We sell interactive toys for families, and want a small two-wheeled companion robot for children from three years. It should talk, dance and react to the child.

1. Volume: 100,000 a year.
2. It fits a carton insert 100 mm wide, 120 mm deep and 170 mm high, and weighs at most 350 g, so that a small child can lift it.
3. It drives forwards and backwards and turns on the spot, on hard floors and short carpet, at 0.2 m/s or more. No programmed start, stop or reversal may tip it over.
4. A child will push it along and hold its wheels. Neither may damage the drive.
5. It has eyes and a mouth that change expression and vanish when off, and a crest on the head that lights up.
6. It takes spoken commands, records and replays speech at a button, feels a touch on either side of the waist, and notices a hand in front or at either side.
7. It runs from a 3.7 V rechargeable cell for 0.8 hours at an average of 1.6 W. Our 5 V USB charging lead ends in a two-way Molex 51006 in-line housing, 2.0 mm pitch. The robot must not be able to run while charging.
8. It is to pass EN 71-1 and EN 62115. The cell is reached only with a tool, and the fastener stays with its door.
9. Our abuse tests: a 90 N pull on each wheel, a 50 N press from above on the centre line, and drops from 0.85 m onto a hard floor.
10. It is used indoors, among dust, hair and carpet fluff.
11. Our factory moulds plastics and assembles toys by hand with screwdrivers, soldering irons, and bench presses that can be heated. There is no station for liquid glue, and a mould may have two slides at most.

The designer's answer:

**What a 0.3 kg toy must push**

1. **Load cases.** I size for 0.3 kg. Carpet at a rolling coefficient of 0.1 takes 0.29 N, and a start at 0.8 m/s² takes 0.3 × 0.8 = 0.24 N. At a 32 mm wheel radius that is 0.53 × 32 / 2 = 8.5 mN m a wheel. The 50 N press puts 25 N on each wheel, and the 90 N pull goes along an axle.

**Staying off its face**

2. **Two driven wheels and a tail roller.** A balancing robot would need tilt sensing, and would fall when switched off. A skid in front as well as a tail makes four contacts, and can lift a drive wheel on carpet. So the third contact is an acetal roller, 12 mm across, 49 mm behind the axle. It skids sideways in turns.

3. **Gentle starts and stops.** I estimate the centre of mass 13 mm behind the axle and 68 mm up, so the tail lifts at 9.81 × 13 / 68 = 1.9 m/s². Moving the axle 10 mm forward would raise this to 3.3 at best, but would put the tyres ahead of the face to take every knock. Instead, the controller takes at least 0.3 s between rest and full speed, and twice that for a reversal: 0.24 / 0.3 = 0.8 m/s². Idle motors coast and are never shorted to brake.

**Drive that a child may push**

4. **Motors and gears.** Each wheel has a 130-size motor and four spur stages: 3 × 3 × 3.2 × 3.4 = 97.9. At 7,000 rpm the wheel turns at 71 rpm, or 0.24 m/s. At 65% efficiency, 0.3 mN m at the motor gives 19 mN m at the wheel, against the 8.5 needed. A self-locking worm would need fewer gears, but stops the wheel dead, which decision 3 forbids.

5. **Slip clutch.** Motor stall gives 1.6 × 97.9 × 0.65 = 102 mN m at the wheel. A spring presses the output gear's 60° crown into a dog on the axle with about 14 N. With 8° of friction angle and a 3.2 mm mean radius it slips at 14 × tan 68° × 3.2 = 0.11 N m. The last gear teeth yield at about 0.17 N m. Without the clutch, a forced wheel would strip them.

6. **Gearbox layout.** Two motors end to end need 2 × (25 + 2 + 9.5) = 73 mm, and the chassis has 56 mm inside between the wheels. So they lie one behind the other, with shafts pointing opposite ways. A central frame and two covers close the gears in with their grease, to keep fluff out. Acetal and nylon gears alternate, so no gear runs on its own material.

7. **Axles.** Each steel half axle, 3 mm across inside the gearbox and 4 mm in the cover, runs in moulded bores; at 71 rpm in grease, separate bearings aren't needed. A 6 mm collar takes the wheel's pull to the cover: 90 N on 8.7 mm² is 10 MPa, where the cover's ABS yields at about 40.

**A body closed from one side**

8. **Left and right halves.** Front and rear shells would put a joint through both wheel openings. Halves split on the centre plane trap the face, crest, button, roller, gearbox and battery box between them. The openings for face, crest and battery run out at the seam, so they need no slides. Walls are 1.6 mm ABS with a lap joint, and the seam's five screws all enter from the left.

**Face, crest and senses**

9. **Lamps behind a dark lens.** A graphic display would put a sheet of glass where the toy lands. I use 75 white LEDs in three 5 × 5 fields, behind a black mask with a window for each. A smoked polycarbonate lens snaps into the rim by six barbs and hides them when off.

10. **Crest.** Three hollow polycarbonate spikes stand on one hat-section strip, with a lamp under each. Its brims rest on ledges in the head. A 50 N press on the front spike acts about 8 mm ahead of its ledge: 50 × 8 / 18 mm³ = 22 MPa, against about 60 for the material.

11. **Senses.** The 28 mm speaker sits on the right, and the microphone on the left in a silicone boot. An 18 mm copper foil behind each waist panel feels a touch through 1.9 mm of ABS. Infrared pairs look forward and to both sides. The forward pair's tubes reach the lens, so that it can't mirror the lamp into the receiver.

**Power that is unplugged to charge**

12. **Cell and bay.** 3.7 V × 0.45 Ah / 1.6 W = 1.04 h, from a pouch of 27 × 20 × 10 mm. Worn to 80%, it still gives 0.83 h, where an 8 mm pouch of 0.35 Ah would fall from 0.81 to 0.65 h. A charging socket in the body would need a lock-out against running. Here the cell's own plug fits the USB lead, so charging means unplugging the robot. The flying lead lets the pair lift 20 mm clear of the head. The door has two tabs and an M2 screw, kept in it by a nylon washer.

13. **Wiring.** The 56 × 38 mm main board lies on the gearbox. Its seven plugs are all different, so none can be swapped. No wire crosses a moving joint. A resettable fuse guards the supply.

**Making**

- Injection moulded ABS: head, chassis, rim, mask, panels, button, battery box and door, wheels, caps, gearbox, speaker clamp, sensor holders. These need draft, and ribs thinner than the walls.
- Injection moulded polycarbonate: lens and spike strip. Acetal or PA6: gears, clutch dogs, roller. TPE: tyres.
- Transfer moulded silicone: microphone boot.
- Die cut: PET diffuser and foam pads. Blanked: copper foils. All have adhesive backing.
- Cold headed, then knurled, grooved, hardened and plated: axles. Coiled: clutch springs.
- Etched and populated: six circuit boards.
- Bought: motors, cell, speaker, microphone, switches, connectors, pins, clips, screws, brass insert, nylon washer, motor capacitors.

**Assembly**

1. Press pinions on motors and dogs on axles; add output gear, spring and clip.
2. Fill the gearbox frame, grease it, screw on the covers, solder on the motor capacitors, and screw on the main board.
3. Stake the waist panels to the chassis halves, with their foils behind.
4. Fit speaker, microphone and side sensors, and screw each head half to its chassis half from inside.
5. Snap the lens into the rim; stick the diffuser on the mask, and screw on mask and face board.
6. Lay everything into the right side, plug in the looms, and close the left side.
7. Press on the wheels, complete with tyres and caps.
8. Plug in the cell, close the door, and test.

Only the cell is meant for service: the left wheel covers two chassis screws, and must be pulled off to open the body.

**Check against the brief**

- Volume: the shaped pieces come from moulds, dies, a header and a spring coiler, which suit 100,000 a year; mould cavities and hours of hand assembly are still to be worked out.
- Size: met, 89 × 105 × 150 mm over caps, rim and spike, within 100 × 120 × 170.
- Mass: estimated at about 300 g with its leads; to be weighed.
- Speed: 0.24 m/s on hard floor at 3.7 V; carpet and a nearly empty cell are to be tested. At best in proportion to voltage, it falls to 0.2 m/s at 3.1 V, so driving must end above that, or the gear ratio come down. Turning on the spot is to be tested too, and the torque to skid the roller on carpet worked out.
- Tipping: 0.8 against 1.9 m/s², to be tested. It rests on the firmware: an unramped reversal throws the robot on its face.
- Pushed or held wheels: to be tested. The clutch slips only 8% above motor stall, so spring and grease matter, and their spread must be worked out. A held wheel therefore stalls its motor, at 3.7 V × 0.5 A = 1.85 W of heat. The firmware must cut this off in time; the model has no such cut-off yet.
- Expressions, crest and senses: the lamps, button and sensors are there. How well the dots vanish, the sensing ranges, and speech recognition over motor noise are to be tested.
- Running time: 1.04 h from a new cell, and 0.83 h from one worn to 80%; to be tested.
- Charging: not met. The connector fits, and the robot is dead while its cell charges, but 5 V straight on a cell that is full at 4.2 V leaves only its protection circuit to prevent a fire. Before release, the lead must be shown to limit the current and stop at 4.2 V, or a charging circuit that does so must be built into it. The model still lacks this circuit.
- Standards: to be tested. The door needs a screwdriver and keeps its screw.
- 90 N pull: the collar holds by calculation; the wheel's press fit, the cap's hooks and the cover's screws are to be tested.
- 50 N press: the crest strip holds by calculation; the whole body is to be tested.
- Drops: to be tested, lens and spikes first.
- Fluff: the gears are enclosed, but the axle bores have no seals; to be tested. If fluff winds in, the covers need seal rings there.
- Factory limits: met; no liquid glue, and two slides at most.

design.py (build123d, millimetres) builds the pieces and their assembly, and ends with product, the parts list, where each made piece names the folder of its shop programs. Its other words: bodies: what moves as one, the first standing still; joins: how the copies of a body hold; joints: a tree, each at 0 in the pose drawn; holds_by: the pair that keeps a setting, or hand, or load; flexible: thin and springy; stops: copies that meet at the end of a range; couples: gears, screws, belts and cables; followers: pushed along until they touch; rolls: how it runs on the floor; cables: drawn only; order: each copy with the way it comes from, and how far; show: about six seconds of the product at work; set: formed after fitting; along: threaded on before the wire is fixed; yearly: how many are made in a year; spec: the ratings, loads, sizes and flows of such a product; turn: leaves its place by turning; drives: what moves each axis. Part 1 of 2:

FILE: design.py
import functools
import math

from build123d import *


# Shells are drawn from the side: X to the rear of the robot, Y up, Z out from the centre seam.
ADD, CUT, CLIP = Mode.ADD, Mode.SUBTRACT, Mode.INTERSECT
WALL, THIN, RIB, DRAFT = 1.6, 1.3, 1.1, 0.6
LIP, LIP_DEPTH, LIP_PLAY = 0.8, 0.85, 0.1  # lap joint along the centre seam
SCREW_D, SCREW_L, HEAD_D = 2.3, 8, 4.4  # pan-head tapping screw 2.3 x 8
PILOT, CLEAR, BOSS, WELL = 1.8, 2.5, 4.8, 4.8
BOARD, BOARD_HOLE = 1.2, 2.6
PLAY = 0.3  # round whatever lies in a slot or pocket
LEAD, SPIGOT = 0.5, 2.5  # lead-in of holes, slots and pegs; depth of a screw boss in its socket on the other half

# Wheels; heights are from the wheel's inner face
WHEEL_R, WHEEL_IN = 32, 31
AXLE = (0, WHEEL_R)
SEAT_R, FLANGE_R, RIM_R, TYRE_Z = 29.3, 30.2, 31.4, (1, 6)
TREAD_Z, TREAD_DEPTH, TREADS, TREAD_GAP, TYRE_ROOM = (1.6, 5.6), 0.7, 54, 1, 1.3
TYRE_GRIP, TYRE_KEY = 0.3, (0.6, 4)  # the tyre is stretched on, and keyed by two lugs
CAP_R, CAP_SEAT, CAP_EDGE, CAP_TOP = 29, 8.4, 9.8, 13.5
CREST, DOME = (23, 12.2), (19.5, 11.4)
SNAP_R, SNAP_BARB, SNAP_Z, SNAP_TIP, SNAP_Y, SNAP_W = 27.5, 0.5, 3.2, 1.6, 17, 6  # four hooks hold the cap in slots under the tyre
HUB_D, HUB_DEPTH, HUB_GUIDE, HUB_FLOOR, HUB_PRESS, SPOKES, SPOKE_H = 9, 10.5, 3, 1.2, 0.03, 6, 8.5

# Face; depths are behind the front of the rim, square to it
FACE_AT, FACE_TILT = (-24.5, 92), 12
LENS_W, LENS_H, LENS_FULL = 75, 101, 4.1
LENS_EDGE, LENS_SEAT, LENS_CROWN = 1.3, 3.8, 2.8
RIM_W, RIM_BEAD, RIM_BACK, SEAM = 3.8, 2.3, 3.4, 5.4
LENS_LUGS, LUG_W, LUG_OUT, LUG_AT, LUG_TIP = (-28, 0, 28), 6, 0.6, 2.6, 0.4  # three barbs on each side of the lens's skirt snap into the rim
MASK_AT, MASK_LAP, MASK_CHEEK, MASK_CHIN, MASK_CELL, FILM = 7.4, 0.9, -30, -45, 3, 0.2
FACE_SCREWS, FACE_SCREW_L = [(x, y) for x in (-30, 30) for y in (-24, 30)], 6  # into ears of the rim
FACE_KEYS, KEY_TIP, KEY_DEPTH = (-18, 18), 34, 6  # two ribs of each head half carry the face in notches of the mask
DOT, DOT_PITCH, EYE_AT, MOUTH_TOP = (2.6, 1.5), (5.3, 2.75), (19.5, 10), -11.5
EYE_DOTS = [(s * EYE_AT[0] + i * DOT_PITCH[0], EYE_AT[1] - j * DOT_PITCH[1]) for s in (-1, 1) for i in range(-2, 3) for j in range(-2, 3)]
MOUTH_DOTS = [(i * DOT_PITCH[0], MOUTH_TOP - j * DOT_PITCH[1]) for i in range(-2, 3) for j in range(5)]
FRONT_SENSORS = [(-5, 26), (5, 26)]
FACE_BOARD, FACE_BOARD_Y = (67, 63), 3

# Head: sections fan out from a line under the rim's seam. Angle, reach to the roof, half width, fullness
FAN, CHEEK = 95, 54
HEAD_ROWS = [(0, 149.2, 40.8, 4.2), (8, 150, 41, 4.3), (16, 152, 40.4, 4.4), (24, 154.5, 38.7, 4.6),
             (30, 154.5, 36.7, 4.8), (35, 148, 34.6, 5), (40, 136, 32, 5.1), (46, 119, 28.6, 5.4)]
HEAD_LEAN, HEAD_OUT, HEAD_FLOOR, ARCH_EDGE, CHEEK_END = 1, 45, 46.5, 1.2, 54.5
ARCH = [(-33, 40), (-26, 53.5), (-18.5, 61), (-10, 66.5), (2, 74.3), (14, 80.4), (26, 84.2), (37, 85.2), (47, 83.4), (57, 80.3), (75, 76)]
VENT_DEPTH, VENT_UP, VENT_PITCH, VENT_W, VENT_L = 41, 29.5, 7, 2.4, (14.5, 20.5, 14.5)
VENT_FLOOR, VENT_SLIT = 1.8, 1
EAR_UP, EAR_SLOT, PINHOLE, PINHOLE_OFF = 9.5, (8, 2), 1.2, 3.1
HEAD_SCREWS, HEAD_JOINT = [(1, 128), (47, 109.5)], 20
NECK_SCREWS = [(3, 82), (38, 91)]
SPEAKER_D, SPEAKER_H, MAGNET_D, SPEAKER_Z, CLAMP_R, CLAMP_TURN = 28, 5, 15, 26, 20, -12  # 28 mm speaker
PAD_D, PAD_T, PAD_SQUEEZE = 14, 3, 1  # foam between magnet and clamp
CLAMP_Z = SPEAKER_H + PAD_T - PAD_SQUEEZE
MIC_D, MIC_H, BOOT_D, BOOT_H, BOOT_Z = 6, 2.7, 8, 4, 34.5  # 6 mm electret capsule
SENSOR_Z, SENSOR_BOARD, SENSOR_PITCH, SENSOR_SCREW, SENSOR_PEG = 30, (26, 9), 5, -9.5, 10.5
HOLDER_H, HOLDER_BORE, PEG_D = 7.7, 4, 2  # 3 mm infrared parts
HOLDER_SLANT, SEPTUM = 7.7, (1, 1.7, 9.2)  # the holder's end follows the wall, and a blade of it parts the slot

# Spikes: place along their strip, tip height over it, diameter at the root
STRIP_AT, STRIP_TILT = (17, 131), 17
SPIKES = [(-17.5, 14.5, 11), (0, 15, 10.5), (19.5, 13, 9.5)]
STRIP, STRIP_MID, STRIP_DEPTH, STRIP_BRIM = (53, 13), 3.3, 3.6, 18  # a hat section, whose brims carry a knock on the spikes
STRIP_RIBS, LEDGE_H, LEDGE_TIP = (-4, 24), 6.5, 2.5
SPIKE_BOARD, SPIKE_BOARD_Z, STRIP_PEGS = (50, 10), 0.1 - STRIP_DEPTH, [(-8.8, 0), (10, 0)]  # inside the hat, clear of the load

# Battery bay in the back of the head
BAY_AT, BAY, BAY_WALL, BAY_TOP, DOOR = (53, 97.5), (42, 21), 1.9, 18, (44, 24)
BAY_EAR, BAY_REACH, DOOR_SCREW, DOOR_BOSS, DOOR_TABS, TAB_W = 10, 29, (16.8, 0), 10.5, (-6.5, 1.5), 5.5
DOOR_THREAD, INSERT, KEEPER, KEEPER_ROOM = (2, 6), (3, 4), (4, 0.5), 0.7  # M2 x 6 in a brass insert; a washer on its thread keeps it in the door
CELL, CELL_X, PARTITION = (27, 20, 10), -7, 7.5  # 102025 pouch with its protection board
DOOR_RIBS, DOOR_RIB_H = (-15.5, 1.5), 1.8  # stiffen the door, and stay clear of the cell
FOAM, FOAM_SQUEEZE = (14, 14, 6), 1.6  # on the door: all that touches the cell from there
SOCKET, SOCKET_X, PLUG_HEAD, PLUG_IN = (4.4, 9, 6.2), 10.6, 4, 6  # Molex 51006 and 51005, 2.0 pitch, lying on edge beside the cell
LEAD_HOLE, LEAD_TOP = (17.3, 6.3), 10  # the flying lead leaves the floor here, and is folded over the pair at this height
LEAD_SLIT = (8, 1.2)  # from that hole out through the end wall: the lead is laid in with both its plugs on

# Chassis: an inclined oval
OVAL_AT, OVAL, OVAL_TILT = (14.5, 48), (49.5, 27.5), 37
WAIST, WAIST_EDGE, BELLY, WHEEL_WELL = 35.6, 2.5, 29.5, 33.5
WELL_TIPS = (104, -7.5)  # bearings from the axle at which the wheel's well runs out of the oval
PANEL_IN, PANEL_SEAT, PANEL_FIELD, PANEL_TOP, PANEL_BORDER = 3.8, 32.9, 34.8, 36.1, 4
PANEL_PEGS, STAKE_D, STAKE_HEAD = [(39, 0), (16, 14), (19, -13)], 2.4, (4, 1)
FOIL_AT, FOIL_LEAD, FOIL_D, FOIL_T = (26.5, 0), (33, -2.5), 18, 0.1
NECK, NECK_W, NECK_PORT = [(-3, 55), (45, 70), (45, 97), (26, 97), (-3, 88)], 22, (19, 22, 22)
TAIL, TAIL_W = [(7, 25), (41, 3), (58, 3), (58, 13), (36, 42), (14, 38)], 9
ROLLER_R, ROLLER_W, ROLLER_Y, ROLLER_PIN = 6, 8, 49, (2, 14)
NOSE_SCREW, NOSE_BOSS, TAIL_SCREWS = (-18, 40.5), 9, [(29, 20.5), (44, 20)]
BUTTON, BUTTON_UP, BUTTON_FRONT, BUTTON_STOP = (16, 7.4), 28, -28.9, -26.3
BUTTON_HOLE, BUTTON_HOLE_OFF = 1, 1.85
BUTTON_EAR, BUTTON_LASH, BUTTON_ROOM = 2.5, 0.4, 1.3  # free play to the switch, and the stroke to the back stop
KEY_BOARD, KEY_FRONT, TACT, TACT_H, TACT_TRAVEL = (55, 10), -19, (6, 6, 3.5), 5, 0.25  # 6 x 6 x 5 tact switch
SWITCH_AT, SWITCH, LEVER, SWITCH_TRAVEL = (-12.5, 13.3), (8.6, 3.6, 3.6), (2, 4.6), 2

# Gearbox: X from the axle toward the motors
BOX_TILT = 45
MODULE, SHIFT, CENTRE_PLAY, TOOTH_PLAY, TIPS = 0.5, 0.3, 0.05, 0.04, (-0.05, 0.1)  # pinions' tips are cut back, wheels' lengthened
STAGES = [(8, 24), (10, 30), (10, 32), (10, 34)]
RATIO = math.prod(wheel / pinion for pinion, wheel in STAGES)
MOTOR_AT, MOTOR_Z, MOTOR, MOTOR_NOSE, MOTOR_TAIL, MOTOR_SHAFT = (30, 8.4), 4, (20, 15, 25), (6, 1.6), (10, 2), (2, 9.5)  # 130 size
MOTOR_TAG, MIDDLE_GEAR = 7.5, (16.7, 6.1)
GEAR_Z, GEAR_STEP, GEAR_STUB, GEAR_FACE, GEAR_L, GEAR_FLOAT = 7.8, 3.2, 0.5, 2.5, 6.9, 0.2
GEAR_PIN, GEAR_RUN, GEAR_POST, POST_RIB, GEAR_LEAD = (1.5, 12), 0.15, 3.4, 8, 0.3
PINION_Z, PINION_END = 7, 0.9  # the pinion's closed end stops on the motor shaft
OUTPUT_Z, OUTPUT_FACE, OUTPUT_RUN = 18, 3, 0.1
AXLE_D, SPINDLE_D, AXLE_Z, SHOULDER = 4, 3, 1, 25  # 4 in the cover's bearing, 3 inside the gearbox
AXLE_L = WHEEL_IN + HUB_DEPTH - AXLE_Z
KNURL_D = 3.8  # the wheel's seat: its knurl (DIN 82, pitch 0.5) rises to 4.05, and still passes the cover's bearing
COLLAR_D, COLLAR_T = 6, 1  # at the axle's shoulder: it carries a pull on the wheel to the cover
THRUST = SHOULDER + COLLAR_T + GEAR_FLOAT
AXLE_BOSS, AXLE_SEAT, PRESS, RUN = 7, (5.4, 5), 0.045, 0.2
# Slip clutch: a spring presses the output gear's crown into the dog's. With flanks at 60 degrees, in grease, its 14 N let go at 0.11 N m:
# just over the motor's stall, and under the 0.17 N m at which the last teeth yield
DOG_D, CROWN_IN, CROWN_H, CROWN_TEETH, CROWN_FLANK = 8.5, 2.3, 0.5, 8, 60
DOG_ROOM = 0.7  # round the dog, whose rim bears the scar of its gate
DOG_POCKET = DOG_D + 2 * DOG_ROOM
SPRING_WIRE, SPRING_D, SPRING_COILS, SPRING_FREE = 0.6, 4.4, 7, 15
CLIP_Z, CLIP_SIZE = 6.5, (1.9, 4.5, 0.5)  # E-clip DIN 6799: groove, outside, thickness
SPRING_Z = CLIP_Z + CLIP_SIZE[2]
CASE = [(-11.5, 8), (2, 20), (21, 23), (31, 22), (44.2, 15.5)]
CASE_SCREWS, CASE_JOINT, CASE_PEG, CASE_PEG_D = [(-14.2, 0), (37.5, 21.8)], 10, (20, 0), 3.5
CASE_DOWELS, DOWEL = [(8, -17.3), (37.5, -21.8)], (2, 4)  # they meet the frame before the cover reaches the gear pins
CASE_IN = MOTOR[2] - MOTOR_Z + PLAY
CASE_OUT = CASE_IN + THIN
MAIN_AT, MAIN_BOARD, MAIN_SCREWS, MAIN_REST = (49, -1.5), (56, 38), [(-6, 12.5), (6, -9.5)], 11

# Headers: pitch, length beyond the end pins, width, height, height with the plug, offset from the pins
JST_PH, PICOBLADE = (2, 3.9, 4.5, 6, 8, -0.55), (1.25, 3, 3.2, 4.2, 5.7, 0.45)
# On the main board: place, ways and kind. No two are alike, and all but the motors' stand out of the open right half
HEADERS = {"Supply": ((-21, -12), 2, JST_PH), "Drive": ((16, -14), 5, PICOBLADE), "Controls": ((-21.5, -5.5), 4, PICOBLADE), "Spike": ((-12.5, -5.5), 2, PICOBLADE),
           "Right loom": ((-17, 1), 7, PICOBLADE), "Left loom": ((-17, 7.5), 8, PICOBLADE), "Face": ((-15, 15.3), 6, PICOBLADE)}
FACE_HEADER, SENSOR_PADS = (0, 14), [(7, 2.7), (7, 0), (7, -2.7)]
KEY_PADS, SPIKE_PADS = [(14, -2), (18, -2)], [(0, -2.6), (0, 2.6)]  # the spike board's joints stand in the hollow of the middle spike
SIGNAL_WIRE, MOTOR_WIRE, POWER_WIRE, BEND = 0.7, 0.8, 1, 3.1  # over the insulation; bends in diameters

# Ratings at the motor: 7000 rpm under load, 1.6 mN m stalled, 0.65 through the four stages
MOTOR_RPM, MOTOR_RATED, MOTOR_STALL, EFFICIENCY = 7000, 0.0003, 0.0016, 0.65
RAMP = 0.3  # seconds at least from rest to full speed, and back: 0.8 m/s2, where 1.9 would lift the tail


def turned(origin, angle, point):
    """A point of a sketch that lies at origin, turned by angle."""
    c, s = math.cos(math.radians(angle)), math.sin(math.radians(angle))
    return origin[0] + point[0] * c - point[1] * s, origin[1] + point[0] * s + point[1] * c


def on_head(depth, up):
    return turned(FACE_AT, -FACE_TILT, (depth, up))


def on_strip(along, up):
    return turned(STRIP_AT, -STRIP_TILT, (along, up))


def on_oval(along, across):
    return turned(OVAL_AT, OVAL_TILT, (along, across))


SPEAKER_AT = on_head(VENT_DEPTH, VENT_UP + 0.5)
SIDE = Plane.YZ.location
FACE = Plane((0, *FACE_AT), (1, 0, 0), (0, *turned((0, 0), -FACE_TILT, (-1, 0)))).location
SPINE = Plane((0, *STRIP_AT), (0, *turned((0, 0), -STRIP_TILT, (1, 0))), (0, *turned((0, 0), -STRIP_TILT, (0, 1)))).location
BAY_PLACE = Plane((0, *BAY_AT), (-1, 0, 0), (0, 1, 0)).location
MAIN_PLACE = Plane((*MAIN_AT, 0), (0, 0, -1), (1, 0, 0)).location


def slope(height, angle=DRAFT):
    return abs(height) * math.tan(math.radians(angle))


def level(z):
    return Plane.XY.offset(z)


def post(places, d, z0, z1, mode=ADD, draft=DRAFT):
    """Bosses, pegs or holes: d across at z0, widening toward z1."""
    radii = (d / 2, d / 2 + slope(z1 - z0, draft))[::1 if z1 > z0 else -1]
    with Locations(*[(*p, (z0 + z1) / 2) for p in places]):
        Cone(*radii, abs(z1 - z0), mode=mode) if draft else Cylinder(d / 2, abs(z1 - z0), mode=mode)


def hole(places, d, z0, z1):
    post(places, d, z0, z1, CUT, 0)


def mouth(places, d, z, into, lead=LEAD):
    """The lead-in of holes that open at z, and run up (into = 1) or down."""
    post(places, d, z + into * lead, z, CUT, 40)


def peg(places, d, tip, root, lead=LEAD, draft=DRAFT):
    """Pegs with a chamfered tip."""
    neck = tip + math.copysign(lead, root - tip)
    post(places, d - 2 * slope(lead, 40), tip, neck, draft=40)
    post(places, d, neck, root, draft=draft)


def block(size, z, at=(0, 0), mode=ADD):
    with Locations((*at, z + size[2] / 2)):
        Box(*size, mode=mode)


def rib(at, size, z0, z1, mode=ADD, turn=0, draft=DRAFT):
    """A rib or pocket: size at z0, widening toward z1."""
    ends = [Pos(*at, z) * Rot(0, 0, turn) * Face.make_rect(size[0] + grow, size[1] + grow) for z, grow in ((z0, 0), (z1, 2 * slope(z1 - z0, draft)))]
    loft(ends, ruled=True, mode=mode)


def funnel(at, size, z, lead=LEAD, turn=0):
    """The lead-in of a slot that opens at z, and runs up."""
    rib(at, size, z + lead, z - 0.05, CUT, turn, 45)


def oblong(at, size, z0, z1, mode=ADD, turn=0, draft=DRAFT):
    """The same with round ends."""
    with BuildSketch(level(z0), mode=Mode.PRIVATE) as small:
        with Locations(at):
            SlotOverall(*size, rotation=turn)
    extrude(small.sketch, amount=z1 - z0, taper=-draft, mode=mode)


def rounded(points, radius, z=0, grow=0):
    """A polygon with round corners, as a face at height z."""
    with BuildSketch(level(z), mode=Mode.PRIVATE) as sketch:
        Polygon(*points, align=None)
        fillet(sketch.vertices(), radius)
        if grow:
            offset(amount=grow)
    return sketch.sketch.face()


def lathe(*runs):
    """A closed half section in (radius, height): each run of two points is a line, a longer one a curve."""
    edges, runs = [], [[Vector(r, 0, z) for r, z in run] for run in runs]
    for run, after in zip(runs, runs[1:] + runs[:1]):
        if len(run) > 1:
            edges.append(Edge.make_line(*run) if len(run) == 2 else Edge.make_three_point_arc(*run) if len(run) == 3 else Edge.make_spline(run))
        if (run[-1] - after[0]).length > 1e-6:
            edges.append(Edge.make_line(run[-1], after[0]))
    return Face(Wire(edges))


def corners(*points):
    return [[p] for p in points]


def squircle(angle, full):
    """A point of the unit outline between a circle (full = 2) and a square."""
    c, s = math.cos(angle), math.sin(angle)
    r = (abs(c) ** full + abs(s) ** full) ** (-1 / full)
    return r * c, r * s


# ---------------------------------------------------------------- head

def head_row(angle):
    """Reach, half width and fullness at any angle, on smooth curves through the rows."""
    k = min(max(sum(row[0] <= angle for row in HEAD_ROWS) - 1, 0), len(HEAD_ROWS) - 2)
    a, b = HEAD_ROWS[k], HEAD_ROWS[k + 1]
    before, after, step = HEAD_ROWS[max(k - 1, 0)], HEAD_ROWS[min(k + 2, len(HEAD_ROWS) - 1)], b[0] - a[0]
    t = (angle - a[0]) / step
    return [(1 + 2 * t) * (1 - t) ** 2 * a[i] + t * t * (3 - 2 * t) * b[i]
            + step * t * (1 - t) * ((1 - t) * (b[i] - before[i]) / (b[0] - before[0]) - t * (after[i] - a[i]) / (after[0] - a[0])) for i in (1, 2, 3)]


def head_section(angle, inset, past):
    reach, half, full = head_row(angle)
    steep = math.hypot(1, (head_row(angle + 0.5)[0] - head_row(angle - 0.5)[0]) / math.radians(1) / reach)
    heights, lean = (reach - FAN - inset * steep, CHEEK - inset), slope(steep, HEAD_LEAN)
    start, front = -past / (half - inset), (1 - angle / HEAD_ROWS[-1][0]) ** 3
    points = []
    for i in range(21):
        up, out = squircle(start + (math.pi - 2 * start) * i / 20, full)
        z = out * (half - inset) if 0 < i < 20 else -past
        r = FAN + up * (heights[up < 0] - lean * z)
        depth = SEAM + r * math.sin(math.radians(angle)) + front * (0.95 * inset + slope(1) * z)
        points.append(Vector(*on_head(depth, r * math.cos(math.radians(angle)) - FAN), z))
    return Wire([Edge.make_spline(points, parameters=list(range(21))), Edge.make_line(points[-1], points[0])])


@functools.cache
def head_skin(inset=0, past=0):
    """Half of the head as a solid, inset from the outside, and reaching past the centre seam."""
    return Solid.make_loft([head_section(HEAD_ROWS[-1][0] * k / 20, inset, past) for k in range(21)])


@functools.cache
def head_arch(lift=0):
    """What is cut from under the head to clear the waist and the wheel."""
    def outline(z):
        curve = [Vector(x, y + lift + slope(z, 0.8), z) for x, y in ARCH]
        rest = [curve[-1], Vector(ARCH[-1][0], 0, z), Vector(-45, 0, z), Vector(-45, ARCH[0][1], z), curve[0]]
        return Wire([Edge.make_spline(curve), *(Edge.make_line(a, b) for a, b in zip(rest, rest[1:]))])
    return Solid.make_loft([outline(0).moved(Pos(0, 0, -3)), outline(HEAD_OUT)], ruled=True)


def door_outline(grow, z):
    x, y = DOOR[0] / 2, DOOR[1] / 2
    return rounded([(x, -y + slope(x)), (x, y - slope(x)), (0, y), (-x, y - slope(x)), (-x, -y + slope(x)), (0, -y)], 2.5, z, grow)


@functools.cache
def head_notches():
    """Openings that the two halves share: face, spikes and battery door."""
    with BuildPart() as cuts:
        half, high = LENS_W / 2 - 0.6, LENS_H / 2 - 0.6
        def opening(depth):
            units = [squircle(-0.08 + (math.pi + 0.16) * i / 24, LENS_FULL) for i in range(25)]
            points = [Vector(*on_head(depth, up * (high - slope(1, HEAD_LEAN) * out * half)), out * half) for up, out in units]
            return Face(Wire([Edge.make_spline(points), Edge.make_line(points[-1], points[0])]))
        loft([opening(SEAM - 1), opening(SEAM + 3)], ruled=True)
        for along, _, d in SPIKES:
            with BuildSketch(Plane((*on_strip(along, 0), 0), z_dir=(*turned((0, 0), -STRIP_TILT, (0, 1)), 0))):
                Circle(d / 2 + 0.15)
            extrude(amount=8)
        extrude(door_outline(0, 6.5).moved(SIDE.inverse() * BAY_PLACE), amount=12, dir=(1, 0, 0))
    return cuts.part


def vents():
    return [(VENT_UP + (k - 1) * VENT_PITCH, length) for k, length in enumerate(VENT_L)]


def pilots(places, mouth, floor):
    """Cored holes for the tapping screws."""
    post(places, PILOT - 2 * slope(floor - mouth) / 3, floor, mouth, CUT)


@functools.cache
def head_fittings():
    """What both halves have inside: the vents' floors, and the seats for chassis, face, spikes, battery box and sensor."""
    with BuildPart() as inside:
        for up, length in vents():
            oblong(on_head(VENT_DEPTH, up), (length + 2 * RIB - 0.2, VENT_W + 2 * RIB - 0.2), 30, HEAD_OUT, turn=-FACE_TILT, draft=1)
        add(head_skin(WALL, 2).moved(Pos(0, 0, WALL - VENT_FLOOR - RIB)), mode=CUT)
        post(NECK_SCREWS, BOSS, NECK_W, HEAD_OUT)
        for x, y in NECK_SCREWS:
            rib((x, y + 1), (THIN, 9), NECK_W + 2, HEAD_OUT)
        pilots(NECK_SCREWS, NECK_W, NECK_W + 14)
        for up in FACE_KEYS:
            rib(on_head(MASK_AT + 0.15 + KEY_DEPTH / 2, up), (KEY_DEPTH, RIB), KEY_TIP, HEAD_OUT, turn=-FACE_TILT)
            rib(on_head(MASK_AT, up), (2, RIB + 2 * slope(3)), KEY_TIP + 3, HEAD_OUT, turn=-FACE_TILT)
        for along in STRIP_RIBS:
            brim = on_strip(along, THIN / 2 - STRIP_DEPTH)
            rib(on_strip(along, -STRIP_DEPTH - LEDGE_H / 2), (RIB, LEDGE_H), LEDGE_TIP, HEAD_OUT, turn=-STRIP_TILT)
            rib(on_strip(along, 2), (RIB + 2 * slope(STRIP[1] / 2 + PLAY - LEDGE_TIP), 12), STRIP[1] / 2 + PLAY, HEAD_OUT, turn=-STRIP_TILT)
            rib(brim, (3, THIN + PLAY - 0.1), (STRIP_BRIM + PLAY) / 2, 0, CUT, -STRIP_TILT)
            funnel(brim, (3, THIN + PLAY), LEDGE_TIP, 1, -STRIP_TILT)
            funnel(on_strip(along, THIN - STRIP_DEPTH - 0.45), (3, 1.1), STRIP[1] / 2 + PLAY, 0.7, -STRIP_TILT)
        ear, slot, wall = (BAY_AT[0] - THIN / 2, BAY_AT[1]), (THIN + PLAY - 0.1, BAY_EAR + PLAY - 0.1), BAY[0] / 2 + BAY_WALL + PLAY
        rib((BAY_AT[0] - THIN - PLAY - 2, BAY_AT[1]), (4, THIN), 3, HEAD_OUT)  # backs the battery box, and guides it to its slot
        funnel(ear, slot, 3, 1.8)
        rib(ear, (THIN + 2 * PLAY + 2 * RIB, BAY_EAR + 2 * PLAY + 2 * RIB), wall, HEAD_OUT)
        rib(ear, slot, BAY_REACH + 2, 20, CUT)
        funnel((ear[0] + LEAD / 2 + 0.1, ear[1]), (slot[0] - LEAD, slot[1] + 0.1), wall, 0.6)
        screw, pin = [on_head(VENT_DEPTH + SENSOR_SCREW, EAR_UP)], [on_head(VENT_DEPTH + SENSOR_PEG, EAR_UP)]
        post(screw, BOSS, SENSOR_Z + THIN, HEAD_OUT)
        pilots(screw, SENSOR_Z + THIN, SENSOR_Z + SCREW_L)
        post(pin, PEG_D + 1.4, SENSOR_Z, HEAD_OUT)
        peg(pin, PEG_D, SENSOR_Z - 2, SENSOR_Z, draft=0)
        add(head_skin(LIP_DEPTH, 2), mode=CLIP)
    return inside.part


@functools.cache
def vent_recesses():
    with BuildPart() as recesses:
        for up, length in vents():
            oblong(on_head(VENT_DEPTH, up), (length, VENT_W), 30, HEAD_OUT, turn=-FACE_TILT, draft=0)
        add(head_skin(WALL, 2).moved(Pos(0, 0, WALL - VENT_FLOOR)), mode=CUT)
    return recesses.part


@functools.cache
def head_room():
    """The hollow of the head: open over the chassis, with a floor behind it."""
    with BuildPart() as floor:
        rib((HEAD_FLOOR + 20, 80), (40, 40), -4, HEAD_OUT)
        add(head_arch(WALL), mode=CLIP)
    with BuildPart() as room:
        add(head_skin(WALL, 2))
        add(floor.part, mode=CUT)
    return room.part


def clamp_screws():
    return [turned(SPEAKER_AT, CLAMP_TURN - FACE_TILT, (s * CLAMP_R, 0)) for s in (-1, 1)]


def head_half(own, tongue):
    depth = LIP_DEPTH if tongue else LIP_DEPTH - LIP_PLAY
    with BuildPart() as lip:
        add(head_skin(depth, LIP if tongue else 2))
        split(bisect_by=level(LIP + LIP_PLAY), keep=Keep.BOTTOM)
        add(head_arch(depth), mode=CUT)
    with BuildPart() as seats:
        add(own)
        add(head_skin(WALL - 0.4, 2), mode=CLIP)
    with BuildPart() as half:
        add(head_skin())
        add(head_arch(), mode=CUT)
        fillet(half.edges().sort_by(SortBy.LENGTH)[-1], ARCH_EDGE)
        add(lip.part, mode=ADD if tongue else CUT)
        add(head_room(), mode=CUT)
        add(head_notches(), mode=CUT)
        rib((FACE_AT[0], CHEEK_END - 10), (20, 20), 25, HEAD_OUT, CUT)  # the cheek ends blunt, not in a feather edge
        add(head_fittings())
        for up, length in vents():  # a slit along the top of each vent lets the sound through
            rib(on_head(VENT_DEPTH, up + (VENT_W - VENT_SLIT) / 2 - 0.05), (length - VENT_W, VENT_SLIT), 33, HEAD_OUT, CUT, -FACE_TILT, 0)
        add(seats.part)
        add(vent_recesses(), mode=CUT)
        oblong(on_head(VENT_DEPTH, EAR_UP), EAR_SLOT, 36, HEAD_OUT, CUT, -FACE_TILT, 0)
        hole([on_head(VENT_DEPTH, EAR_UP + s * PINHOLE_OFF) for s in (-1, 1)], PINHOLE, 36, HEAD_OUT)
    return half.part


def boss_sockets(places, z):
    """Rings under the left half's wells, which find the right half's bosses before the seam closes."""
    post(places, WELL + 2 * RIB - 2 * slope(SPIGOT), z - SPIGOT, z)
    post(places, BOSS + 0.2, z, z - SPIGOT, CUT)
    mouth(places, BOSS + 0.2, z - SPIGOT, 1)


def make_head_right():
    centre = [SPEAKER_AT]
    with BuildPart() as own:  # speaker seat and screw bosses
        post(centre, SPEAKER_D + 0.1 + 2 * RIB, SPEAKER_Z - 2.5, HEAD_OUT, draft=1)
        post(centre, SPEAKER_D - 1.8, HEAD_OUT, SPEAKER_Z, CUT, 1)
        post(centre, SPEAKER_D + 0.2, SPEAKER_Z, SPEAKER_Z - 3, CUT, 1)
        post(clamp_screws(), BOSS, SPEAKER_Z - CLAMP_Z, HEAD_OUT)
        pilots(clamp_screws(), SPEAKER_Z - CLAMP_Z, SPEAKER_Z + 5)
        post(HEAD_SCREWS, BOSS, HEAD_JOINT, HEAD_OUT)
        pilots(HEAD_SCREWS, HEAD_JOINT, HEAD_JOINT + 12)
    half = head_half(own.part, tongue=True)
    with BuildPart() as head:
        add(half)
        mirror(about=Plane.XY, mode=Mode.REPLACE)
    return head.part


def make_head_left():
    centre = [on_head(VENT_DEPTH, VENT_UP)]
    with BuildPart() as own:  # microphone seat and the tubes of the screw wells
        post(centre, BOOT_D + 2 * RIB, BOOT_Z - 3, HEAD_OUT)
        post(centre, BOOT_D - 2, HEAD_OUT, BOOT_Z, CUT)
        hole(centre, BOOT_D - 0.2, BOOT_Z - 3, BOOT_Z)
        post(centre, BOOT_D - 0.2, BOOT_Z - 2.6, BOOT_Z - 3, CUT, 35)
        post(HEAD_SCREWS, WELL + 2 * RIB + 2 * slope(HEAD_JOINT + 10), 10, HEAD_OUT)
    half = head_half(own.part, tongue=False)
    with BuildPart() as head:
        add(half)
        post(HEAD_SCREWS, WELL + 2 * RIB, -HEAD_JOINT, 10)
        post(HEAD_SCREWS, WELL, WALL - HEAD_JOINT, HEAD_OUT, CUT)
        hole(HEAD_SCREWS, CLEAR, -HEAD_JOINT, 0)
        boss_sockets(HEAD_SCREWS, -HEAD_JOINT)
    return head.part


# ---------------------------------------------------------------- face: X across, Y up the face, Z forward

def face_ring(grow, depth):
    """The outline of the lens, grown, at a depth."""
    units = [squircle(math.tau * i / 48, LENS_FULL) for i in range(48)]
    points = [Vector(x * (LENS_W / 2 + grow), y * (LENS_H / 2 + grow), -depth) for x, y in units]
    return Face(Wire([Edge.make_spline(points, periodic=True, parameters=list(range(49)))]))


def wheel_clearance():
    """Takes the wheels' room out of a piece of the face."""
    depth, up = turned((0, 0), FACE_TILT, (AXLE[0] - FACE_AT[0], AXLE[1] - FACE_AT[1]))
    with Locations(*[(s * (WHEEL_IN + 9), up, -depth) for s in (-1, 1)]):
        Cylinder(WHEEL_R + TYRE_ROOM, 20, rotation=(0, 90, 0), mode=CUT)


def lug_band(rings, inside, width):
    """The pieces of a band round the lens that lie at its lugs."""
    with BuildPart() as band:
        loft([face_ring(*ring) for ring in rings], ruled=True)
        loft([face_ring(*ring) for ring in inside], ruled=True, mode=CUT)
        with Locations(*[(0, y) for y in LENS_LUGS]):
            Box(2 * LENS_W, width, 4 * MASK_AT, mode=CLIP)
    return band.part


def lug_windows():
    """Cored from the back of the rim; their front ends are the catches."""
    return lug_band([(LUG_OUT + 0.2, LUG_AT - 0.05), (LUG_OUT + 0.3, SEAM + 0.5)], [(-0.3, LUG_AT - 1), (-0.6, SEAM + 1)], LUG_W + PLAY)


def make_face_rim():
    bead = [(RIM_W - RIM_BEAD * 0.8 * (1 - math.sin(a)), RIM_BEAD * (1 - 0.9 * math.cos(a))) for a in map(math.radians, (15, 35, 55, 75, 90))]
    front, windows = bead[0][1], lug_windows()
    with BuildPart() as rim:
        loft([face_ring(*ring) for ring in bead])
        loft([face_ring(RIM_W, RIM_BEAD), face_ring(RIM_BACK, SEAM)], ruled=True)
        loft([face_ring(-1.2, SEAM), face_ring(-1.3, MASK_AT)], ruled=True)  # spigot inside the head's lip
        loft([face_ring(1.3, front - 0.05), face_ring(0.6, front + 0.25), face_ring(0.25, front + 0.7), face_ring(0.15, front + 1.3), face_ring(0.1, LENS_SEAT)], ruled=True, mode=CUT)
        loft([face_ring(-2.6, LENS_SEAT - 1), face_ring(-2.5, MASK_AT + 1)], ruled=True, mode=CUT)
        add(windows, mode=CUT)
        for x, y in FACE_SCREWS:
            rib((x + math.copysign(2.6, x), y), (5, WALL), -MASK_AT, -LENS_SEAT - 0.1)
        peg(FACE_SCREWS, BOSS, -MASK_AT - THIN, -LENS_SEAT - 0.1, 0.3)
        pilots(FACE_SCREWS, -MASK_AT - THIN, -LENS_SEAT - 0.1)
        wheel_clearance()
    return rim.part


def lens_body(inset, back):
    def crown(u, v):
        rise = (1 - abs(u) ** LENS_FULL - abs(v) ** LENS_FULL) * (1 - 0.3 * (u * u + v * v))
        return u * LENS_W / 2, v * LENS_H / 2, LENS_CROWN * rise - LENS_EDGE - inset
    steps = [k / 10 * 1.03 for k in range(-10, 11)]
    dome = Face.make_surface_from_array_of_points([[crown(u, v) for u in steps] for v in steps], tol=0.005, min_deg=3, max_deg=5)
    with BuildPart() as body:
        extrude(face_ring(-inset, back), amount=10, dir=(0, 0, 1))
        add(Solid.extrude(dome, (0, 0, -10)), mode=CLIP)
    return body.part


def make_lens():
    outside, room = lens_body(0, LENS_SEAT), lens_body(WALL, LENS_SEAT + 1)
    lugs = lug_band([(LUG_OUT, LUG_AT), (LUG_OUT, LUG_AT + LUG_TIP), (-0.1, LENS_SEAT)], [(-1, LUG_AT - 1), (-1, SEAM)], LUG_W)
    with BuildPart() as lens:
        add(outside)
        add(room, mode=CUT)
        add(lugs)
    return lens.part


def dot_fields():
    """Centre and size of the two eyes and the mouth."""
    size = (4 * DOT_PITCH[0] + DOT[0] + 2 * RIB, 4 * DOT_PITCH[1] + DOT[1] + 2 * RIB)
    return [((s * EYE_AT[0], EYE_AT[1]), size) for s in (-1, 1)] + [((0, MOUTH_TOP - 2 * DOT_PITCH[1]), size)]


def under_lens():
    """The room behind the lens, as the mask sees it."""
    return lens_body(WALL + 0.15, MASK_AT + 2 * THIN).moved(Pos(0, 0, MASK_AT + THIN))


def make_light_mask():  # Z = 0 is its back, against the board
    room = under_lens()
    with BuildPart() as tubes:  # they reach the lens, so that it cannot mirror the infrared lamp into the receiver
        post(FRONT_SENSORS, HOLDER_BORE + 2 * RIB, MASK_AT + THIN, THIN)
        add(room, mode=CLIP)
    with BuildPart() as mask:
        loft([face_ring(MASK_LAP, 0), face_ring(MASK_LAP, 0.4 - THIN), face_ring(MASK_LAP - 0.4, -THIN)], ruled=True)
        with Locations(*[(s * (BELLY + 9), MASK_CHEEK - 15) for s in (-1, 1)]):
            Box(20, 30, 10, mode=CUT)
        with Locations((0, MASK_CHIN - 15)):
            Box(LENS_W, 30, 10, mode=CUT)
        half, edge = RIB / 2 + 0.1, LENS_W / 2
        notch = [(KEY_TIP - PLAY, half), (edge - LEAD, half), (edge + 2, half + 1.5)]
        with BuildSketch():
            with Locations(*[Pos(0, up) * Rot(0, 0, turn) for up in FACE_KEYS for turn in (0, 180)]):
                Polygon(*[(x, -y) for x, y in notch], *notch[::-1], align=None)
        extrude(amount=THIN, mode=CUT)
        for at, size in dot_fields():
            rib(at, size, MASK_CELL, THIN)
        with BuildSketch():
            with Locations(*EYE_DOTS, *MOUTH_DOTS):
                Rectangle(*DOT)
        extrude(amount=MASK_CELL, mode=CUT)
        add(tubes.part)
        post(FRONT_SENSORS, HOLDER_BORE, MASK_AT + THIN, 0, CUT)
        hole(FACE_SCREWS, BOSS + 0.2, 0, THIN)
    return mask.part


def diffuser_outline():
    (_, eye), ((_, mouth_y), mouth) = dot_fields()[1:]
    wide, top, under, low = EYE_AT[0] + eye[0] / 2, EYE_AT[1] + eye[1] / 2, EYE_AT[1] - eye[1] / 2, mouth_y - mouth[1] / 2
    half = [(mouth[0] / 2, low), (mouth[0] / 2, under), (wide, under), (wide, top)]
    return half + [(-x, y) for x, y in half[::-1]]


def make_diffuser():
    with BuildPart() as film:
        extrude(rounded(diffuser_outline(), 1), amount=FILM)
    return film.part


def plain_board(size, holes=(), d=BOARD_HOLE, centre=(0, 0)):
    with BuildPart() as board:
        with BuildSketch():
            with Locations(centre):
                RectangleRounded(*size, 1)
        extrude(amount=BOARD)
        if holes:
            hole(holes, d, 0, BOARD)
    return board.part


def make_face_board():
    return plain_board(FACE_BOARD, FACE_SCREWS, centre=(0, FACE_BOARD_Y))


# ---------------------------------------------------------------- spikes

def spike(height, d, foot):
    r = d / 2
    shoulder = height - 10.5
    flank = [(r, shoulder), (0.93 * r, shoulder + 2.5), (0.76 * r, shoulder + 5.5), (0.5 * r, shoulder + 8.2), (0.27 * r, height - 0.65), (0.12 * r, height - 0.13), (0, height)]
    return lathe([(0, foot)], [(r + slope(shoulder - foot), foot)], flank)


def make_spike_strip():
    with BuildPart() as strip:
        rib((STRIP_MID, 0), STRIP, 0, -STRIP_DEPTH)
        block((STRIP[0], STRIP_BRIM, THIN), -STRIP_DEPTH, (STRIP_MID, 0))
        rib((STRIP_MID, 0), (STRIP[0] + 2, STRIP[1] - 2 * THIN), -THIN, -STRIP_DEPTH, CUT)
        for along, height, d in SPIKES:
            revolve(spike(height, d, 0).moved(Pos(along, 0, 0)), Axis((along, 0, 0), (0, 0, 1)))
            revolve(spike(height - 2, d - 2 * THIN, -THIN).moved(Pos(along, 0, 0)), Axis((along, 0, 0), (0, 0, 1)), mode=CUT)
        post(STRIP_PEGS, PEG_D + 1, SPIKE_BOARD_Z + BOARD, -THIN, draft=0)
        peg(STRIP_PEGS, PEG_D - 0.2, SPIKE_BOARD_Z - 0.8, -THIN, 0.3, 0)
    return strip.part


def make_spike_board():
    return plain_board(SPIKE_BOARD, STRIP_PEGS, PEG_D, (STRIP_MID, 0))


# ---------------------------------------------------------------- chassis

def oval(z, grow=0):
    """The oval at height z, with its draft."""
    with BuildSketch(mode=Mode.PRIVATE) as sketch:
        Ellipse(OVAL[0] + grow - slope(z), OVAL[1] + grow - slope(z))
    return sketch.face().moved(Pos(*OVAL_AT, z) * Rot(0, 0, OVAL_TILT + 180))


@functools.cache
def chassis_body(inset=0, past=0):
    """Half of the chassis as a solid, inset from the outside, and reaching past the centre seam."""
    with BuildPart() as waist:
        top = PANEL_SEAT - inset if inset else WAIST
        loft([oval(0, -inset).moved(Pos(0, 0, -past)), oval(top, -inset - 0.05)], ruled=True)
        if not inset:
            fillet(waist.edges().sort_by(Axis.Z)[-1], WAIST_EDGE)
        post([AXLE], 2 * (WHEEL_WELL + inset), BELLY - inset, WAIST + 1, CUT)
    lobes = []
    for points, width in ((NECK, NECK_W), (TAIL, TAIL_W)):
        with BuildPart() as lobe:
            extrude(rounded(points, 5, -past, -inset), amount=width - inset + past, taper=1)
            fillet(lobe.edges().group_by(Axis.Z)[-1], 2.2 - inset)
        lobes.append(lobe.part)
    with BuildPart() as body:
        add([waist.part, *lobes])
    return body.part


def case_peg():
    return turned(AXLE, BOX_TILT, CASE_PEG)


def panel_pegs():
    return [on_oval(*p) for p in PANEL_PEGS]


@functools.cache
def chassis_notches():
    """Openings that the two halves share: record button, switch lever, roller and cable port."""
    with BuildPart() as cuts:
        with BuildSketch(Plane.YZ.offset(BUTTON_FRONT - 1)):
            with Locations((BUTTON_UP, 0)):
                SlotOverall(BUTTON[0] + 0.4, BUTTON[1] + 0.4, rotation=90)
        extrude(amount=BUTTON_STOP - BUTTON_FRONT + 1.5)
        rib((SWITCH_AT[0], SWITCH_AT[1] - 2), (LEVER[0] + 2 * PLAY, 4), SWITCH_TRAVEL / 2 + LEVER[0] / 2 + 0.4, -3)
        rib((ROLLER_Y, 3), (2 * ROLLER_R + 0.8, 6), ROLLER_W / 2 + 0.25, -3)
        rib((NECK_PORT[0], 94), (NECK_PORT[1], 14), NECK_PORT[2] / 2, -3)
    return cuts.part

def chassis_half(tongue):
    floor, tail_floor = BELLY - WALL + 0.3, TAIL_W - WALL + 0.3
    outside, room = chassis_body(), chassis_body(WALL, 2)
    lap = chassis_body(LIP_DEPTH, LIP) if tongue else chassis_body(LIP_DEPTH - LIP_PLAY, 2)
    with BuildPart() as lip:
        add(lap)
        split(bisect_by=level(LIP + LIP_PLAY), keep=Keep.BOTTOM)
    with BuildPart() as inside:
        post([case_peg()], CASE_PEG_D + 0.2 + 2 * RIB, CASE_OUT + PLAY, floor)
        post([case_peg()], CASE_PEG_D + 0.1, floor - 0.3, CASE_OUT, CUT)
        mouth([case_peg()], CASE_PEG_D + 0.15, CASE_OUT + PLAY, 1)
        channel, guide = THIN + BUTTON_ROOM, TACT[0] / 2 + 1.8  # the channel's back wall stops the button under a hard push
        rib((BUTTON_STOP + channel / 2, BUTTON_UP), (channel + 2 * THIN, BUTTON[1] + 2 * PLAY + 2 * RIB), guide, floor)
        rib((BUTTON_STOP + channel / 2, BUTTON_UP), (channel - 2 * slope(floor - BUTTON[0] / 2), BUTTON[1] + PLAY / 2), floor, 0, CUT)
        funnel((BUTTON_STOP + channel / 2, BUTTON_UP), (channel, BUTTON[1] + PLAY), guide)
        slot = (KEY_FRONT + BOARD / 2, BUTTON_UP)
        rib((KEY_FRONT - 0.25, BUTTON_UP + KEY_BOARD[1] / 2 - RIB), (7.5, RIB), guide, floor)  # a fork that keeps the button board upright, and guides it to its slot
        rib(slot, (BOARD + PLAY + 2 * RIB, KEY_BOARD[1] + PLAY + 2 * RIB), floor - 5, floor)
        rib(slot, (BOARD + PLAY - 0.1, KEY_BOARD[1] + PLAY), (KEY_BOARD[0] + PLAY) / 2, 0, CUT)
        funnel(slot, (BOARD + PLAY, KEY_BOARD[1] + PLAY), guide, 1.4)
        funnel(slot, (BOARD + PLAY - 2 * LEAD - 0.3, KEY_BOARD[1] + PLAY), floor - 5)
        rib((BUTTON_STOP - 1.1, BUTTON_UP), (2 - 2 * slope(2), 11), 2, floor)
        for s in (-1, 1):
            rib((SWITCH_AT[0] + s * (SWITCH[1] + RIB + PLAY) / 2, SWITCH_AT[1]), (RIB, 4), 2, floor)
        rib((SWITCH_AT[0], SWITCH_AT[1] + 2), (THIN, 8.2), SWITCH[0] / 2 - 1.2, floor)
        rib((SWITCH_AT[0], SWITCH_AT[1] + SWITCH[2] / 2), (2, SWITCH[2] + PLAY), (SWITCH[0] + PLAY) / 2, 0, CUT)
        funnel((SWITCH_AT[0], SWITCH_AT[1] + SWITCH[2] / 2), (SWITCH[1] + PLAY - 0.1, SWITCH[2] + PLAY), 2, 0.45)
        funnel((SWITCH_AT[0], SWITCH_AT[1] + SWITCH[2] / 2), (THIN + 0.2, SWITCH[2] + PLAY), SWITCH[0] / 2 - 1.2)
        post([(ROLLER_Y, ROLLER_R)], BOSS, ROLLER_W / 2 + 0.25, tail_floor)
        add(chassis_body(0.4, 2), mode=CLIP)
    with BuildPart() as half:
        add(outside)
        add(lip.part, mode=ADD if tongue else CUT)
        add(room, mode=CUT)
        add(inside.part)
        add(chassis_notches(), mode=CUT)
        extrude(oval(PANEL_SEAT, -PANEL_IN + 0.15), amount=4, mode=CUT)
        for turn in WELL_TIPS:  # the waist ends blunt, not in a knife edge
            rib(turned(AXLE, turn, (WHEEL_WELL, 0)), (5, 3.6), BELLY, WAIST + 1, CUT, turn)
        hole([on_oval(*FOIL_AT)], FOIL_D + 1, PANEL_SEAT - 2 * FOIL_T, WAIST)
        hole([on_oval(*FOIL_LEAD)], 4, PANEL_SEAT - 2, WAIST)
        hole(panel_pegs(), STAKE_D + PLAY, PANEL_SEAT - 2, WAIST)
        hole([AXLE], AXLE_BOSS + 0.2, BELLY - 2, BELLY)
        mouth([AXLE], AXLE_BOSS + 0.2, BELLY - WALL, 1, 0.6)
        hole([(ROLLER_Y, ROLLER_R)], ROLLER_PIN[0] + 0.1, 0, (ROLLER_PIN[1] + PLAY) / 2)
        mouth([(ROLLER_Y, ROLLER_R)], ROLLER_PIN[0] + 0.1, ROLLER_W / 2 + 0.25, 1, 0.8)
        post(NECK_SCREWS, BOSS + 0.2 + 2 * RIB, NECK_W + 1.2, NECK_W - 0.5)
        hole(NECK_SCREWS, BOSS + 0.2, NECK_W, NECK_W + 2)
        mouth(NECK_SCREWS, BOSS + 0.2, NECK_W + 1.2, -1)
        hole(NECK_SCREWS, CLEAR, NECK_W - 2, NECK_W)
    return half.part


def make_chassis_right():
    half = chassis_half(tongue=True)
    with BuildPart() as chassis:
        add(half)
        post([NOSE_SCREW], WELL + 2 * RIB, NOSE_BOSS - WALL, BELLY - 1)
        post([NOSE_SCREW], BOSS, 0, NOSE_BOSS)
        post([NOSE_SCREW], WELL, NOSE_BOSS, BELLY, CUT)
        pilots([NOSE_SCREW], 0, NOSE_BOSS)
        post(TAIL_SCREWS, BOSS, 0, TAIL_W - 1)
        pilots(TAIL_SCREWS, 0, TAIL_W - WALL)
        mirror(about=Plane.XY, mode=Mode.REPLACE)
    return chassis.part


def make_chassis_left():
    half = chassis_half(tongue=False)
    with BuildPart() as chassis:
        add(half)
        for places, top in (([NOSE_SCREW], BELLY), (TAIL_SCREWS, TAIL_W)):
            post(places, WELL + 2 * RIB, 0, top - 1)
            post(places, WELL, WALL, top, CUT)
            hole(places, CLEAR, 0, WALL)
            boss_sockets(places, 0)
    return chassis.part


def waist_panel(staked=True):
    under = PANEL_SEAT - WALL
    with BuildPart() as panel:
        loft([oval(PANEL_SEAT, -PANEL_IN), oval(PANEL_TOP, -PANEL_IN - 0.05)], ruled=True)
        fillet(panel.edges().sort_by(Axis.Z)[-1], 0.6)
        loft([oval(PANEL_FIELD, -PANEL_IN - PANEL_BORDER - 0.9), oval(PANEL_TOP, -PANEL_IN - PANEL_BORDER)], ruled=True, mode=CUT)
        post([AXLE], 2 * (WHEEL_WELL + slope(PANEL_SEAT - BELLY)), PANEL_SEAT, PANEL_TOP, CUT, 1)
        if staked:  # pegs, heat-staked inside the chassis
            post(panel_pegs(), STAKE_D, under, PANEL_SEAT, draft=0)
            post(panel_pegs(), STAKE_HEAD[0], under - STAKE_HEAD[1], under, draft=0)
        else:
            post(panel_pegs(), STAKE_D, under - STAKE_HEAD[1] * (STAKE_HEAD[0] / STAKE_D) ** 2, PANEL_SEAT, draft=0)
    return panel.part


def make_waist_panel_left(staked=True):
    return waist_panel(staked)


def make_waist_panel_right(staked=True):
    left = waist_panel(staked)
    with BuildPart() as panel:
        add(left)
        mirror(about=Plane.XY, mode=Mode.REPLACE)
    return panel.part


def make_touch_foil():
    with BuildPart() as foil:
        post([(0, 0)], FOIL_D, 0, FOIL_T, draft=0)
    return foil.part


def make_record_button():  # Z = 0 is the face of its ears, Z forward
    high, stem = BUTTON_STOP - BUTTON_FRONT, KEY_FRONT - TACT_H - BUTTON_STOP - BUTTON_LASH
    with BuildPart() as button:
        oblong((0, 0), BUTTON, high, -THIN)
        fillet(button.edges().group_by(Axis.Z)[-1], 0.4)
        with BuildSketch():
            RectangleRounded(BUTTON[0] + 2 * BUTTON_EAR, 4, 1)
        extrude(amount=-THIN)
        oblong((0, 0), (BUTTON[0] - 2.4, BUTTON[1] - 2.4), high - THIN, -THIN, CUT, draft=1)
        post([(0, 0)], 2.2, -stem, high - THIN)
        hole([(0, s * BUTTON_HOLE_OFF) for s in (-1, 1)], BUTTON_HOLE, high - THIN, high)
    return button.part


def make_button_board():
    return plain_board(KEY_BOARD)


def make_roller():
    half, hub = ROLLER_W / 2, (ROLLER_PIN[0] + RUN) / 2
    side = [(ROLLER_R - 2, half - 0.4), (ROLLER_R - 2.1, 0.8), (hub + 1.2, 0.8), (hub + 1.1, half), (hub, half)]
    with BuildPart() as roller:
        revolve(lathe([(ROLLER_R - 0.9, 0.4 - half), (ROLLER_R, 0), (ROLLER_R - 0.9, half - 0.4)], *corners(*side, *[(r, -z) for r, z in side[::-1]])), Axis.Z)
    return roller.part


# ---------------------------------------------------------------- wheels

def make_wheel():
    z0, z1 = TYRE_Z
    with BuildPart() as wheel:
        revolve(lathe(*corners((0, 0), (FLANGE_R - 0.3, 0), (FLANGE_R, 0.3), (FLANGE_R, z0 - 0.1), (SEAT_R, z0), (SEAT_R, z1), (RIM_R, z1 + 0.1)),
                      [(RIM_R, z1 + 0.7), (RIM_R - 0.55, CAP_SEAT), (CAP_R + 0.5, CAP_EDGE)],
                      *corners((CAP_R + 0.15, CAP_EDGE), (CAP_R + 0.1, CAP_SEAT), (SNAP_R + 0.6, CAP_SEAT), (SNAP_R + 0.15, CAP_SEAT - 0.6), (SNAP_R + 0.05, THIN), (0, THIN))), Axis.Z)
        for s in (-1, 1):
            block((2 * WHEEL_R, SNAP_W + 0.4, SNAP_Z - SNAP_TIP + 0.4), SNAP_TIP - 0.2, (0, s * SNAP_Y), CUT)
            block((2 * TYRE_KEY[0], TYRE_KEY[1], z1 - z0), z0, (s * SEAT_R, 0), CUT)
        post([(0, 0)], HUB_D, HUB_DEPTH + HUB_FLOOR, THIN)
        for k in range(SPOKES // 2):
            rib((0, 0), (2 * SNAP_R - 6, 0.9), SPOKE_H, THIN, turn=k * 360 / SPOKES)
        hole([(0, 0)], KNURL_D - HUB_PRESS, 0, HUB_DEPTH)
        post([(0, 0)], KNURL_D - HUB_PRESS, HUB_GUIDE, 0, CUT)
        mouth([(0, 0)], KNURL_D, 0, 1, 0.4)
    return wheel.part


def make_tyre():
    z0, z1 = TYRE_Z
    with BuildPart() as tyre:
        with BuildSketch(level(z0)):
            Circle(WHEEL_R - TREAD_DEPTH)
        extrude(amount=z1 - z0)
        with BuildSketch(level(TREAD_Z[0])):
            Circle(WHEEL_R)
            with PolarLocations(WHEEL_R, TREADS):
                Rectangle(2 * TREAD_DEPTH - 0.1, TREAD_GAP, mode=CUT)
        extrude(amount=TREAD_Z[1] - TREAD_Z[0])
        hole([(0, 0)], 2 * (SEAT_R - TYRE_GRIP), z0, z1)
        for s in (-1, 1):
            block((2 * TYRE_KEY[0], TYRE_KEY[1], z1 - z0), z0, (s * SEAT_R, 0))
    return tyre.part


def make_wheel_cap():
    wall, spigot = 1.4, CAP_SEAT - 0.8
    dome = lambda down: [(DOME[0] * k / 4, CAP_TOP - (CAP_TOP - DOME[1]) * (k / 4) ** 2 - down) for k in range(4, -1, -1)]
    with BuildPart() as hooks:
        revolve(lathe(*corners((SNAP_R - 1.05, spigot), (SNAP_R - 0.95, SNAP_TIP), (SNAP_R - 0.05, SNAP_TIP), (SNAP_R + SNAP_BARB, SNAP_Z - 0.4),
                               (SNAP_R + SNAP_BARB, SNAP_Z), (SNAP_R, SNAP_Z), (SNAP_R, spigot))), Axis.Z)
        with Locations((0, -SNAP_Y), (0, SNAP_Y)):
            Box(2 * WHEEL_R, SNAP_W, 2 * CAP_SEAT, mode=CLIP)
    with BuildPart() as cap:
        revolve(lathe([(CAP_R, CAP_SEAT)], [(CAP_R, CAP_EDGE), (CAP_R - 1.1, CAP_EDGE + 1.1), (CAP_R - 3.2, CREST[1] - 0.3), CREST],
                      [(CREST[0] - 0.6, CREST[1]), (DOME[0] + 0.4, DOME[1])], dome(0), dome(wall)[::-1],
                      [(CREST[0], CREST[1] - wall), (SNAP_R - 2.6, CREST[1] - wall - 0.2), (SNAP_R - 1.1, CAP_EDGE)],
                      *corners((SNAP_R - 1.05, spigot), (SNAP_R, spigot), (SNAP_R, CAP_SEAT))), Axis.Z)
        add(hooks.part)
    return cap.part


# ---------------------------------------------------------------- gearbox

def gear_centres():
    """Motor, three stepped gears and axle."""
    gaps = [MODULE * sum(stage) / 2 + CENTRE_PLAY for stage in STAGES]

    def between(a, b, to_a, to_b):
        span = math.dist(a, b)
        along = (to_a ** 2 - to_b ** 2 + span ** 2) / (2 * span)
        return turned(a, bearing(a, b), (along, math.sqrt(to_a ** 2 - along ** 2)))
    return [MOTOR_AT, between(MIDDLE_GEAR, MOTOR_AT, gaps[1], gaps[0]), MIDDLE_GEAR, between((0, 0), MIDDLE_GEAR, gaps[3], gaps[2]), (0, 0)]


def bearing(a, b):
    return math.degrees(math.atan2(b[1] - a[1], b[0] - a[0]))


def gear_turns():
    """How far each gear is turned so that its teeth mesh."""
    turns, centres = [0], gear_centres()
    for (pinion, wheel), a, b in zip(STAGES, centres, centres[1:]):
        way = bearing(a, b)
        turns.append(way + 180 + ((way - turns[-1]) * pinion - 180) / wheel)
    return turns


def teeth(count, z):
    """Involute teeth at 20 degrees; pinions are shifted out, wheels in."""
    shift, pressure = SHIFT if count < 17 else -SHIFT, math.radians(20)
    pitch = MODULE * count / 2
    base, root, tip = pitch * math.cos(pressure), pitch - MODULE * (1.25 - shift), pitch + MODULE * (1 + shift) + TIPS[shift < 0]
    involute = lambda a: math.tan(a) - a
    half = lambda r: (MODULE * (math.pi / 2 + 2 * shift * math.tan(pressure)) - TOOTH_PLAY) / (2 * pitch) + involute(pressure) - involute(math.acos(min(base / r, 1)))
    low, edges = max(base, root), []
    for k in range(count):
        at = lambda r, side, k=k: Vector(r * math.cos(math.tau * k / count + side * half(r)), r * math.sin(math.tau * k / count + side * half(r)), z)
        for side in (-1, 1):
            edges.append(Edge.make_three_point_arc(at(low, side), at((low + tip) / 2, side), at(tip, side)))
            if root < base:
                edges.append(Edge.make_line(at(root, side), at(base, side)))
        edges += [Edge.make_line(at(tip, -1), at(tip, 1)), Edge.make_line(at(root, 1), at(root, -1, (k + 1) % count))]
    return Face(Wire(edges))


def make_pinion():
    bore, depth = MOTOR_SHAFT[0] - PRESS, MOTOR_Z + MOTOR_SHAFT[1] - PINION_Z  # on the knurl of the 2 mm motor shaft
    with BuildPart() as pinion:
        post([(0, 0)], 5.3, 0, 0.8, draft=0)
        extrude(teeth(STAGES[0][0], 0.8), amount=depth + PINION_END - 0.8, dir=(0, 0, 1))
        hole([(0, 0)], bore, 0, depth)
        mouth([(0, 0)], bore, 0, 1, GEAR_LEAD)
    return pinion.part


def stepped_gear(k):
    with BuildPart() as gear:
        post([(0, 0)], 4.6, 0, GEAR_STUB, draft=0)
        extrude(teeth(STAGES[k][1], GEAR_STUB), amount=GEAR_FACE, dir=(0, 0, 1))
        extrude(teeth(STAGES[k + 1][0], GEAR_STUB + GEAR_FACE), amount=GEAR_L - GEAR_STUB - GEAR_FACE, dir=(0, 0, 1))
        hole([(0, 0)], GEAR_PIN[0] + GEAR_RUN, 0, GEAR_L)
        mouth([(0, 0)], GEAR_PIN[0] + GEAR_RUN, 0, 1, GEAR_LEAD)
    return gear.part


def make_first_gear():
    return stepped_gear(0)


def make_second_gear():
    return stepped_gear(1)


def make_third_gear():
    return stepped_gear(2)


def crown(z, outside):
    """The clutch's teeth, standing on height z."""
    half, run = math.pi / CROWN_TEETH / 2, CROWN_H / math.tan(math.radians(CROWN_FLANK)) / 2
    def section(r):
        w = r * math.tan(half)
        return Face(Wire.make_polygon([(r, -w - run, z), (r, w + run, z), (r, w - run, z + CROWN_H), (r, run - w, z + CROWN_H)]))
    tooth = Solid.make_loft([section(r).outer_wire() for r in (CROWN_IN, outside)], ruled=True)
    return [tooth.rotate(Axis.Z, k * 360 / CROWN_TEETH) for k in range(CROWN_TEETH)]


def make_output_gear():  # free on the axle, and drives it by its crown
    with BuildPart() as gear:
        extrude(teeth(STAGES[3][1], 0), amount=OUTPUT_FACE, dir=(0, 0, 1))
        add(crown(OUTPUT_FACE, DOG_D / 2 - 0.2))
        hole([(0, 0)], SPINDLE_D + OUTPUT_RUN, 0, OUTPUT_FACE)
        mouth([(0, 0)], SPINDLE_D + OUTPUT_RUN, OUTPUT_FACE, -1, GEAR_LEAD)
    return gear.part


def make_clutch_dog():  # Z = 0 is its back, which is pressed up to the axle's collar
    body = SHOULDER - OUTPUT_Z - OUTPUT_FACE - CROWN_H
    with BuildPart() as dog:
        post([(0, 0)], DOG_D, 0, body)
        add(crown(body, DOG_D / 2 - 0.2))
        hole([(0, 0)], SPINDLE_D - PRESS, 0, body)
        mouth([(0, 0)], SPINDLE_D - PRESS, 0, 1, GEAR_LEAD)
    return dog.part


def make_clutch_spring():
    with BuildPart() as spring:
        post([(0, 0)], SPRING_D, 0, OUTPUT_Z - SPRING_Z, draft=0)
        hole([(0, 0)], SPRING_D - 2 * SPRING_WIRE, 0, OUTPUT_Z - SPRING_Z)
    return spring.part


def rod(d, length, lead):
    with BuildPart() as part:
        post([(0, 0)], d, 0, length, draft=0)
        chamfer(part.edges().filter_by(GeomType.CIRCLE), lead)
    return part.part
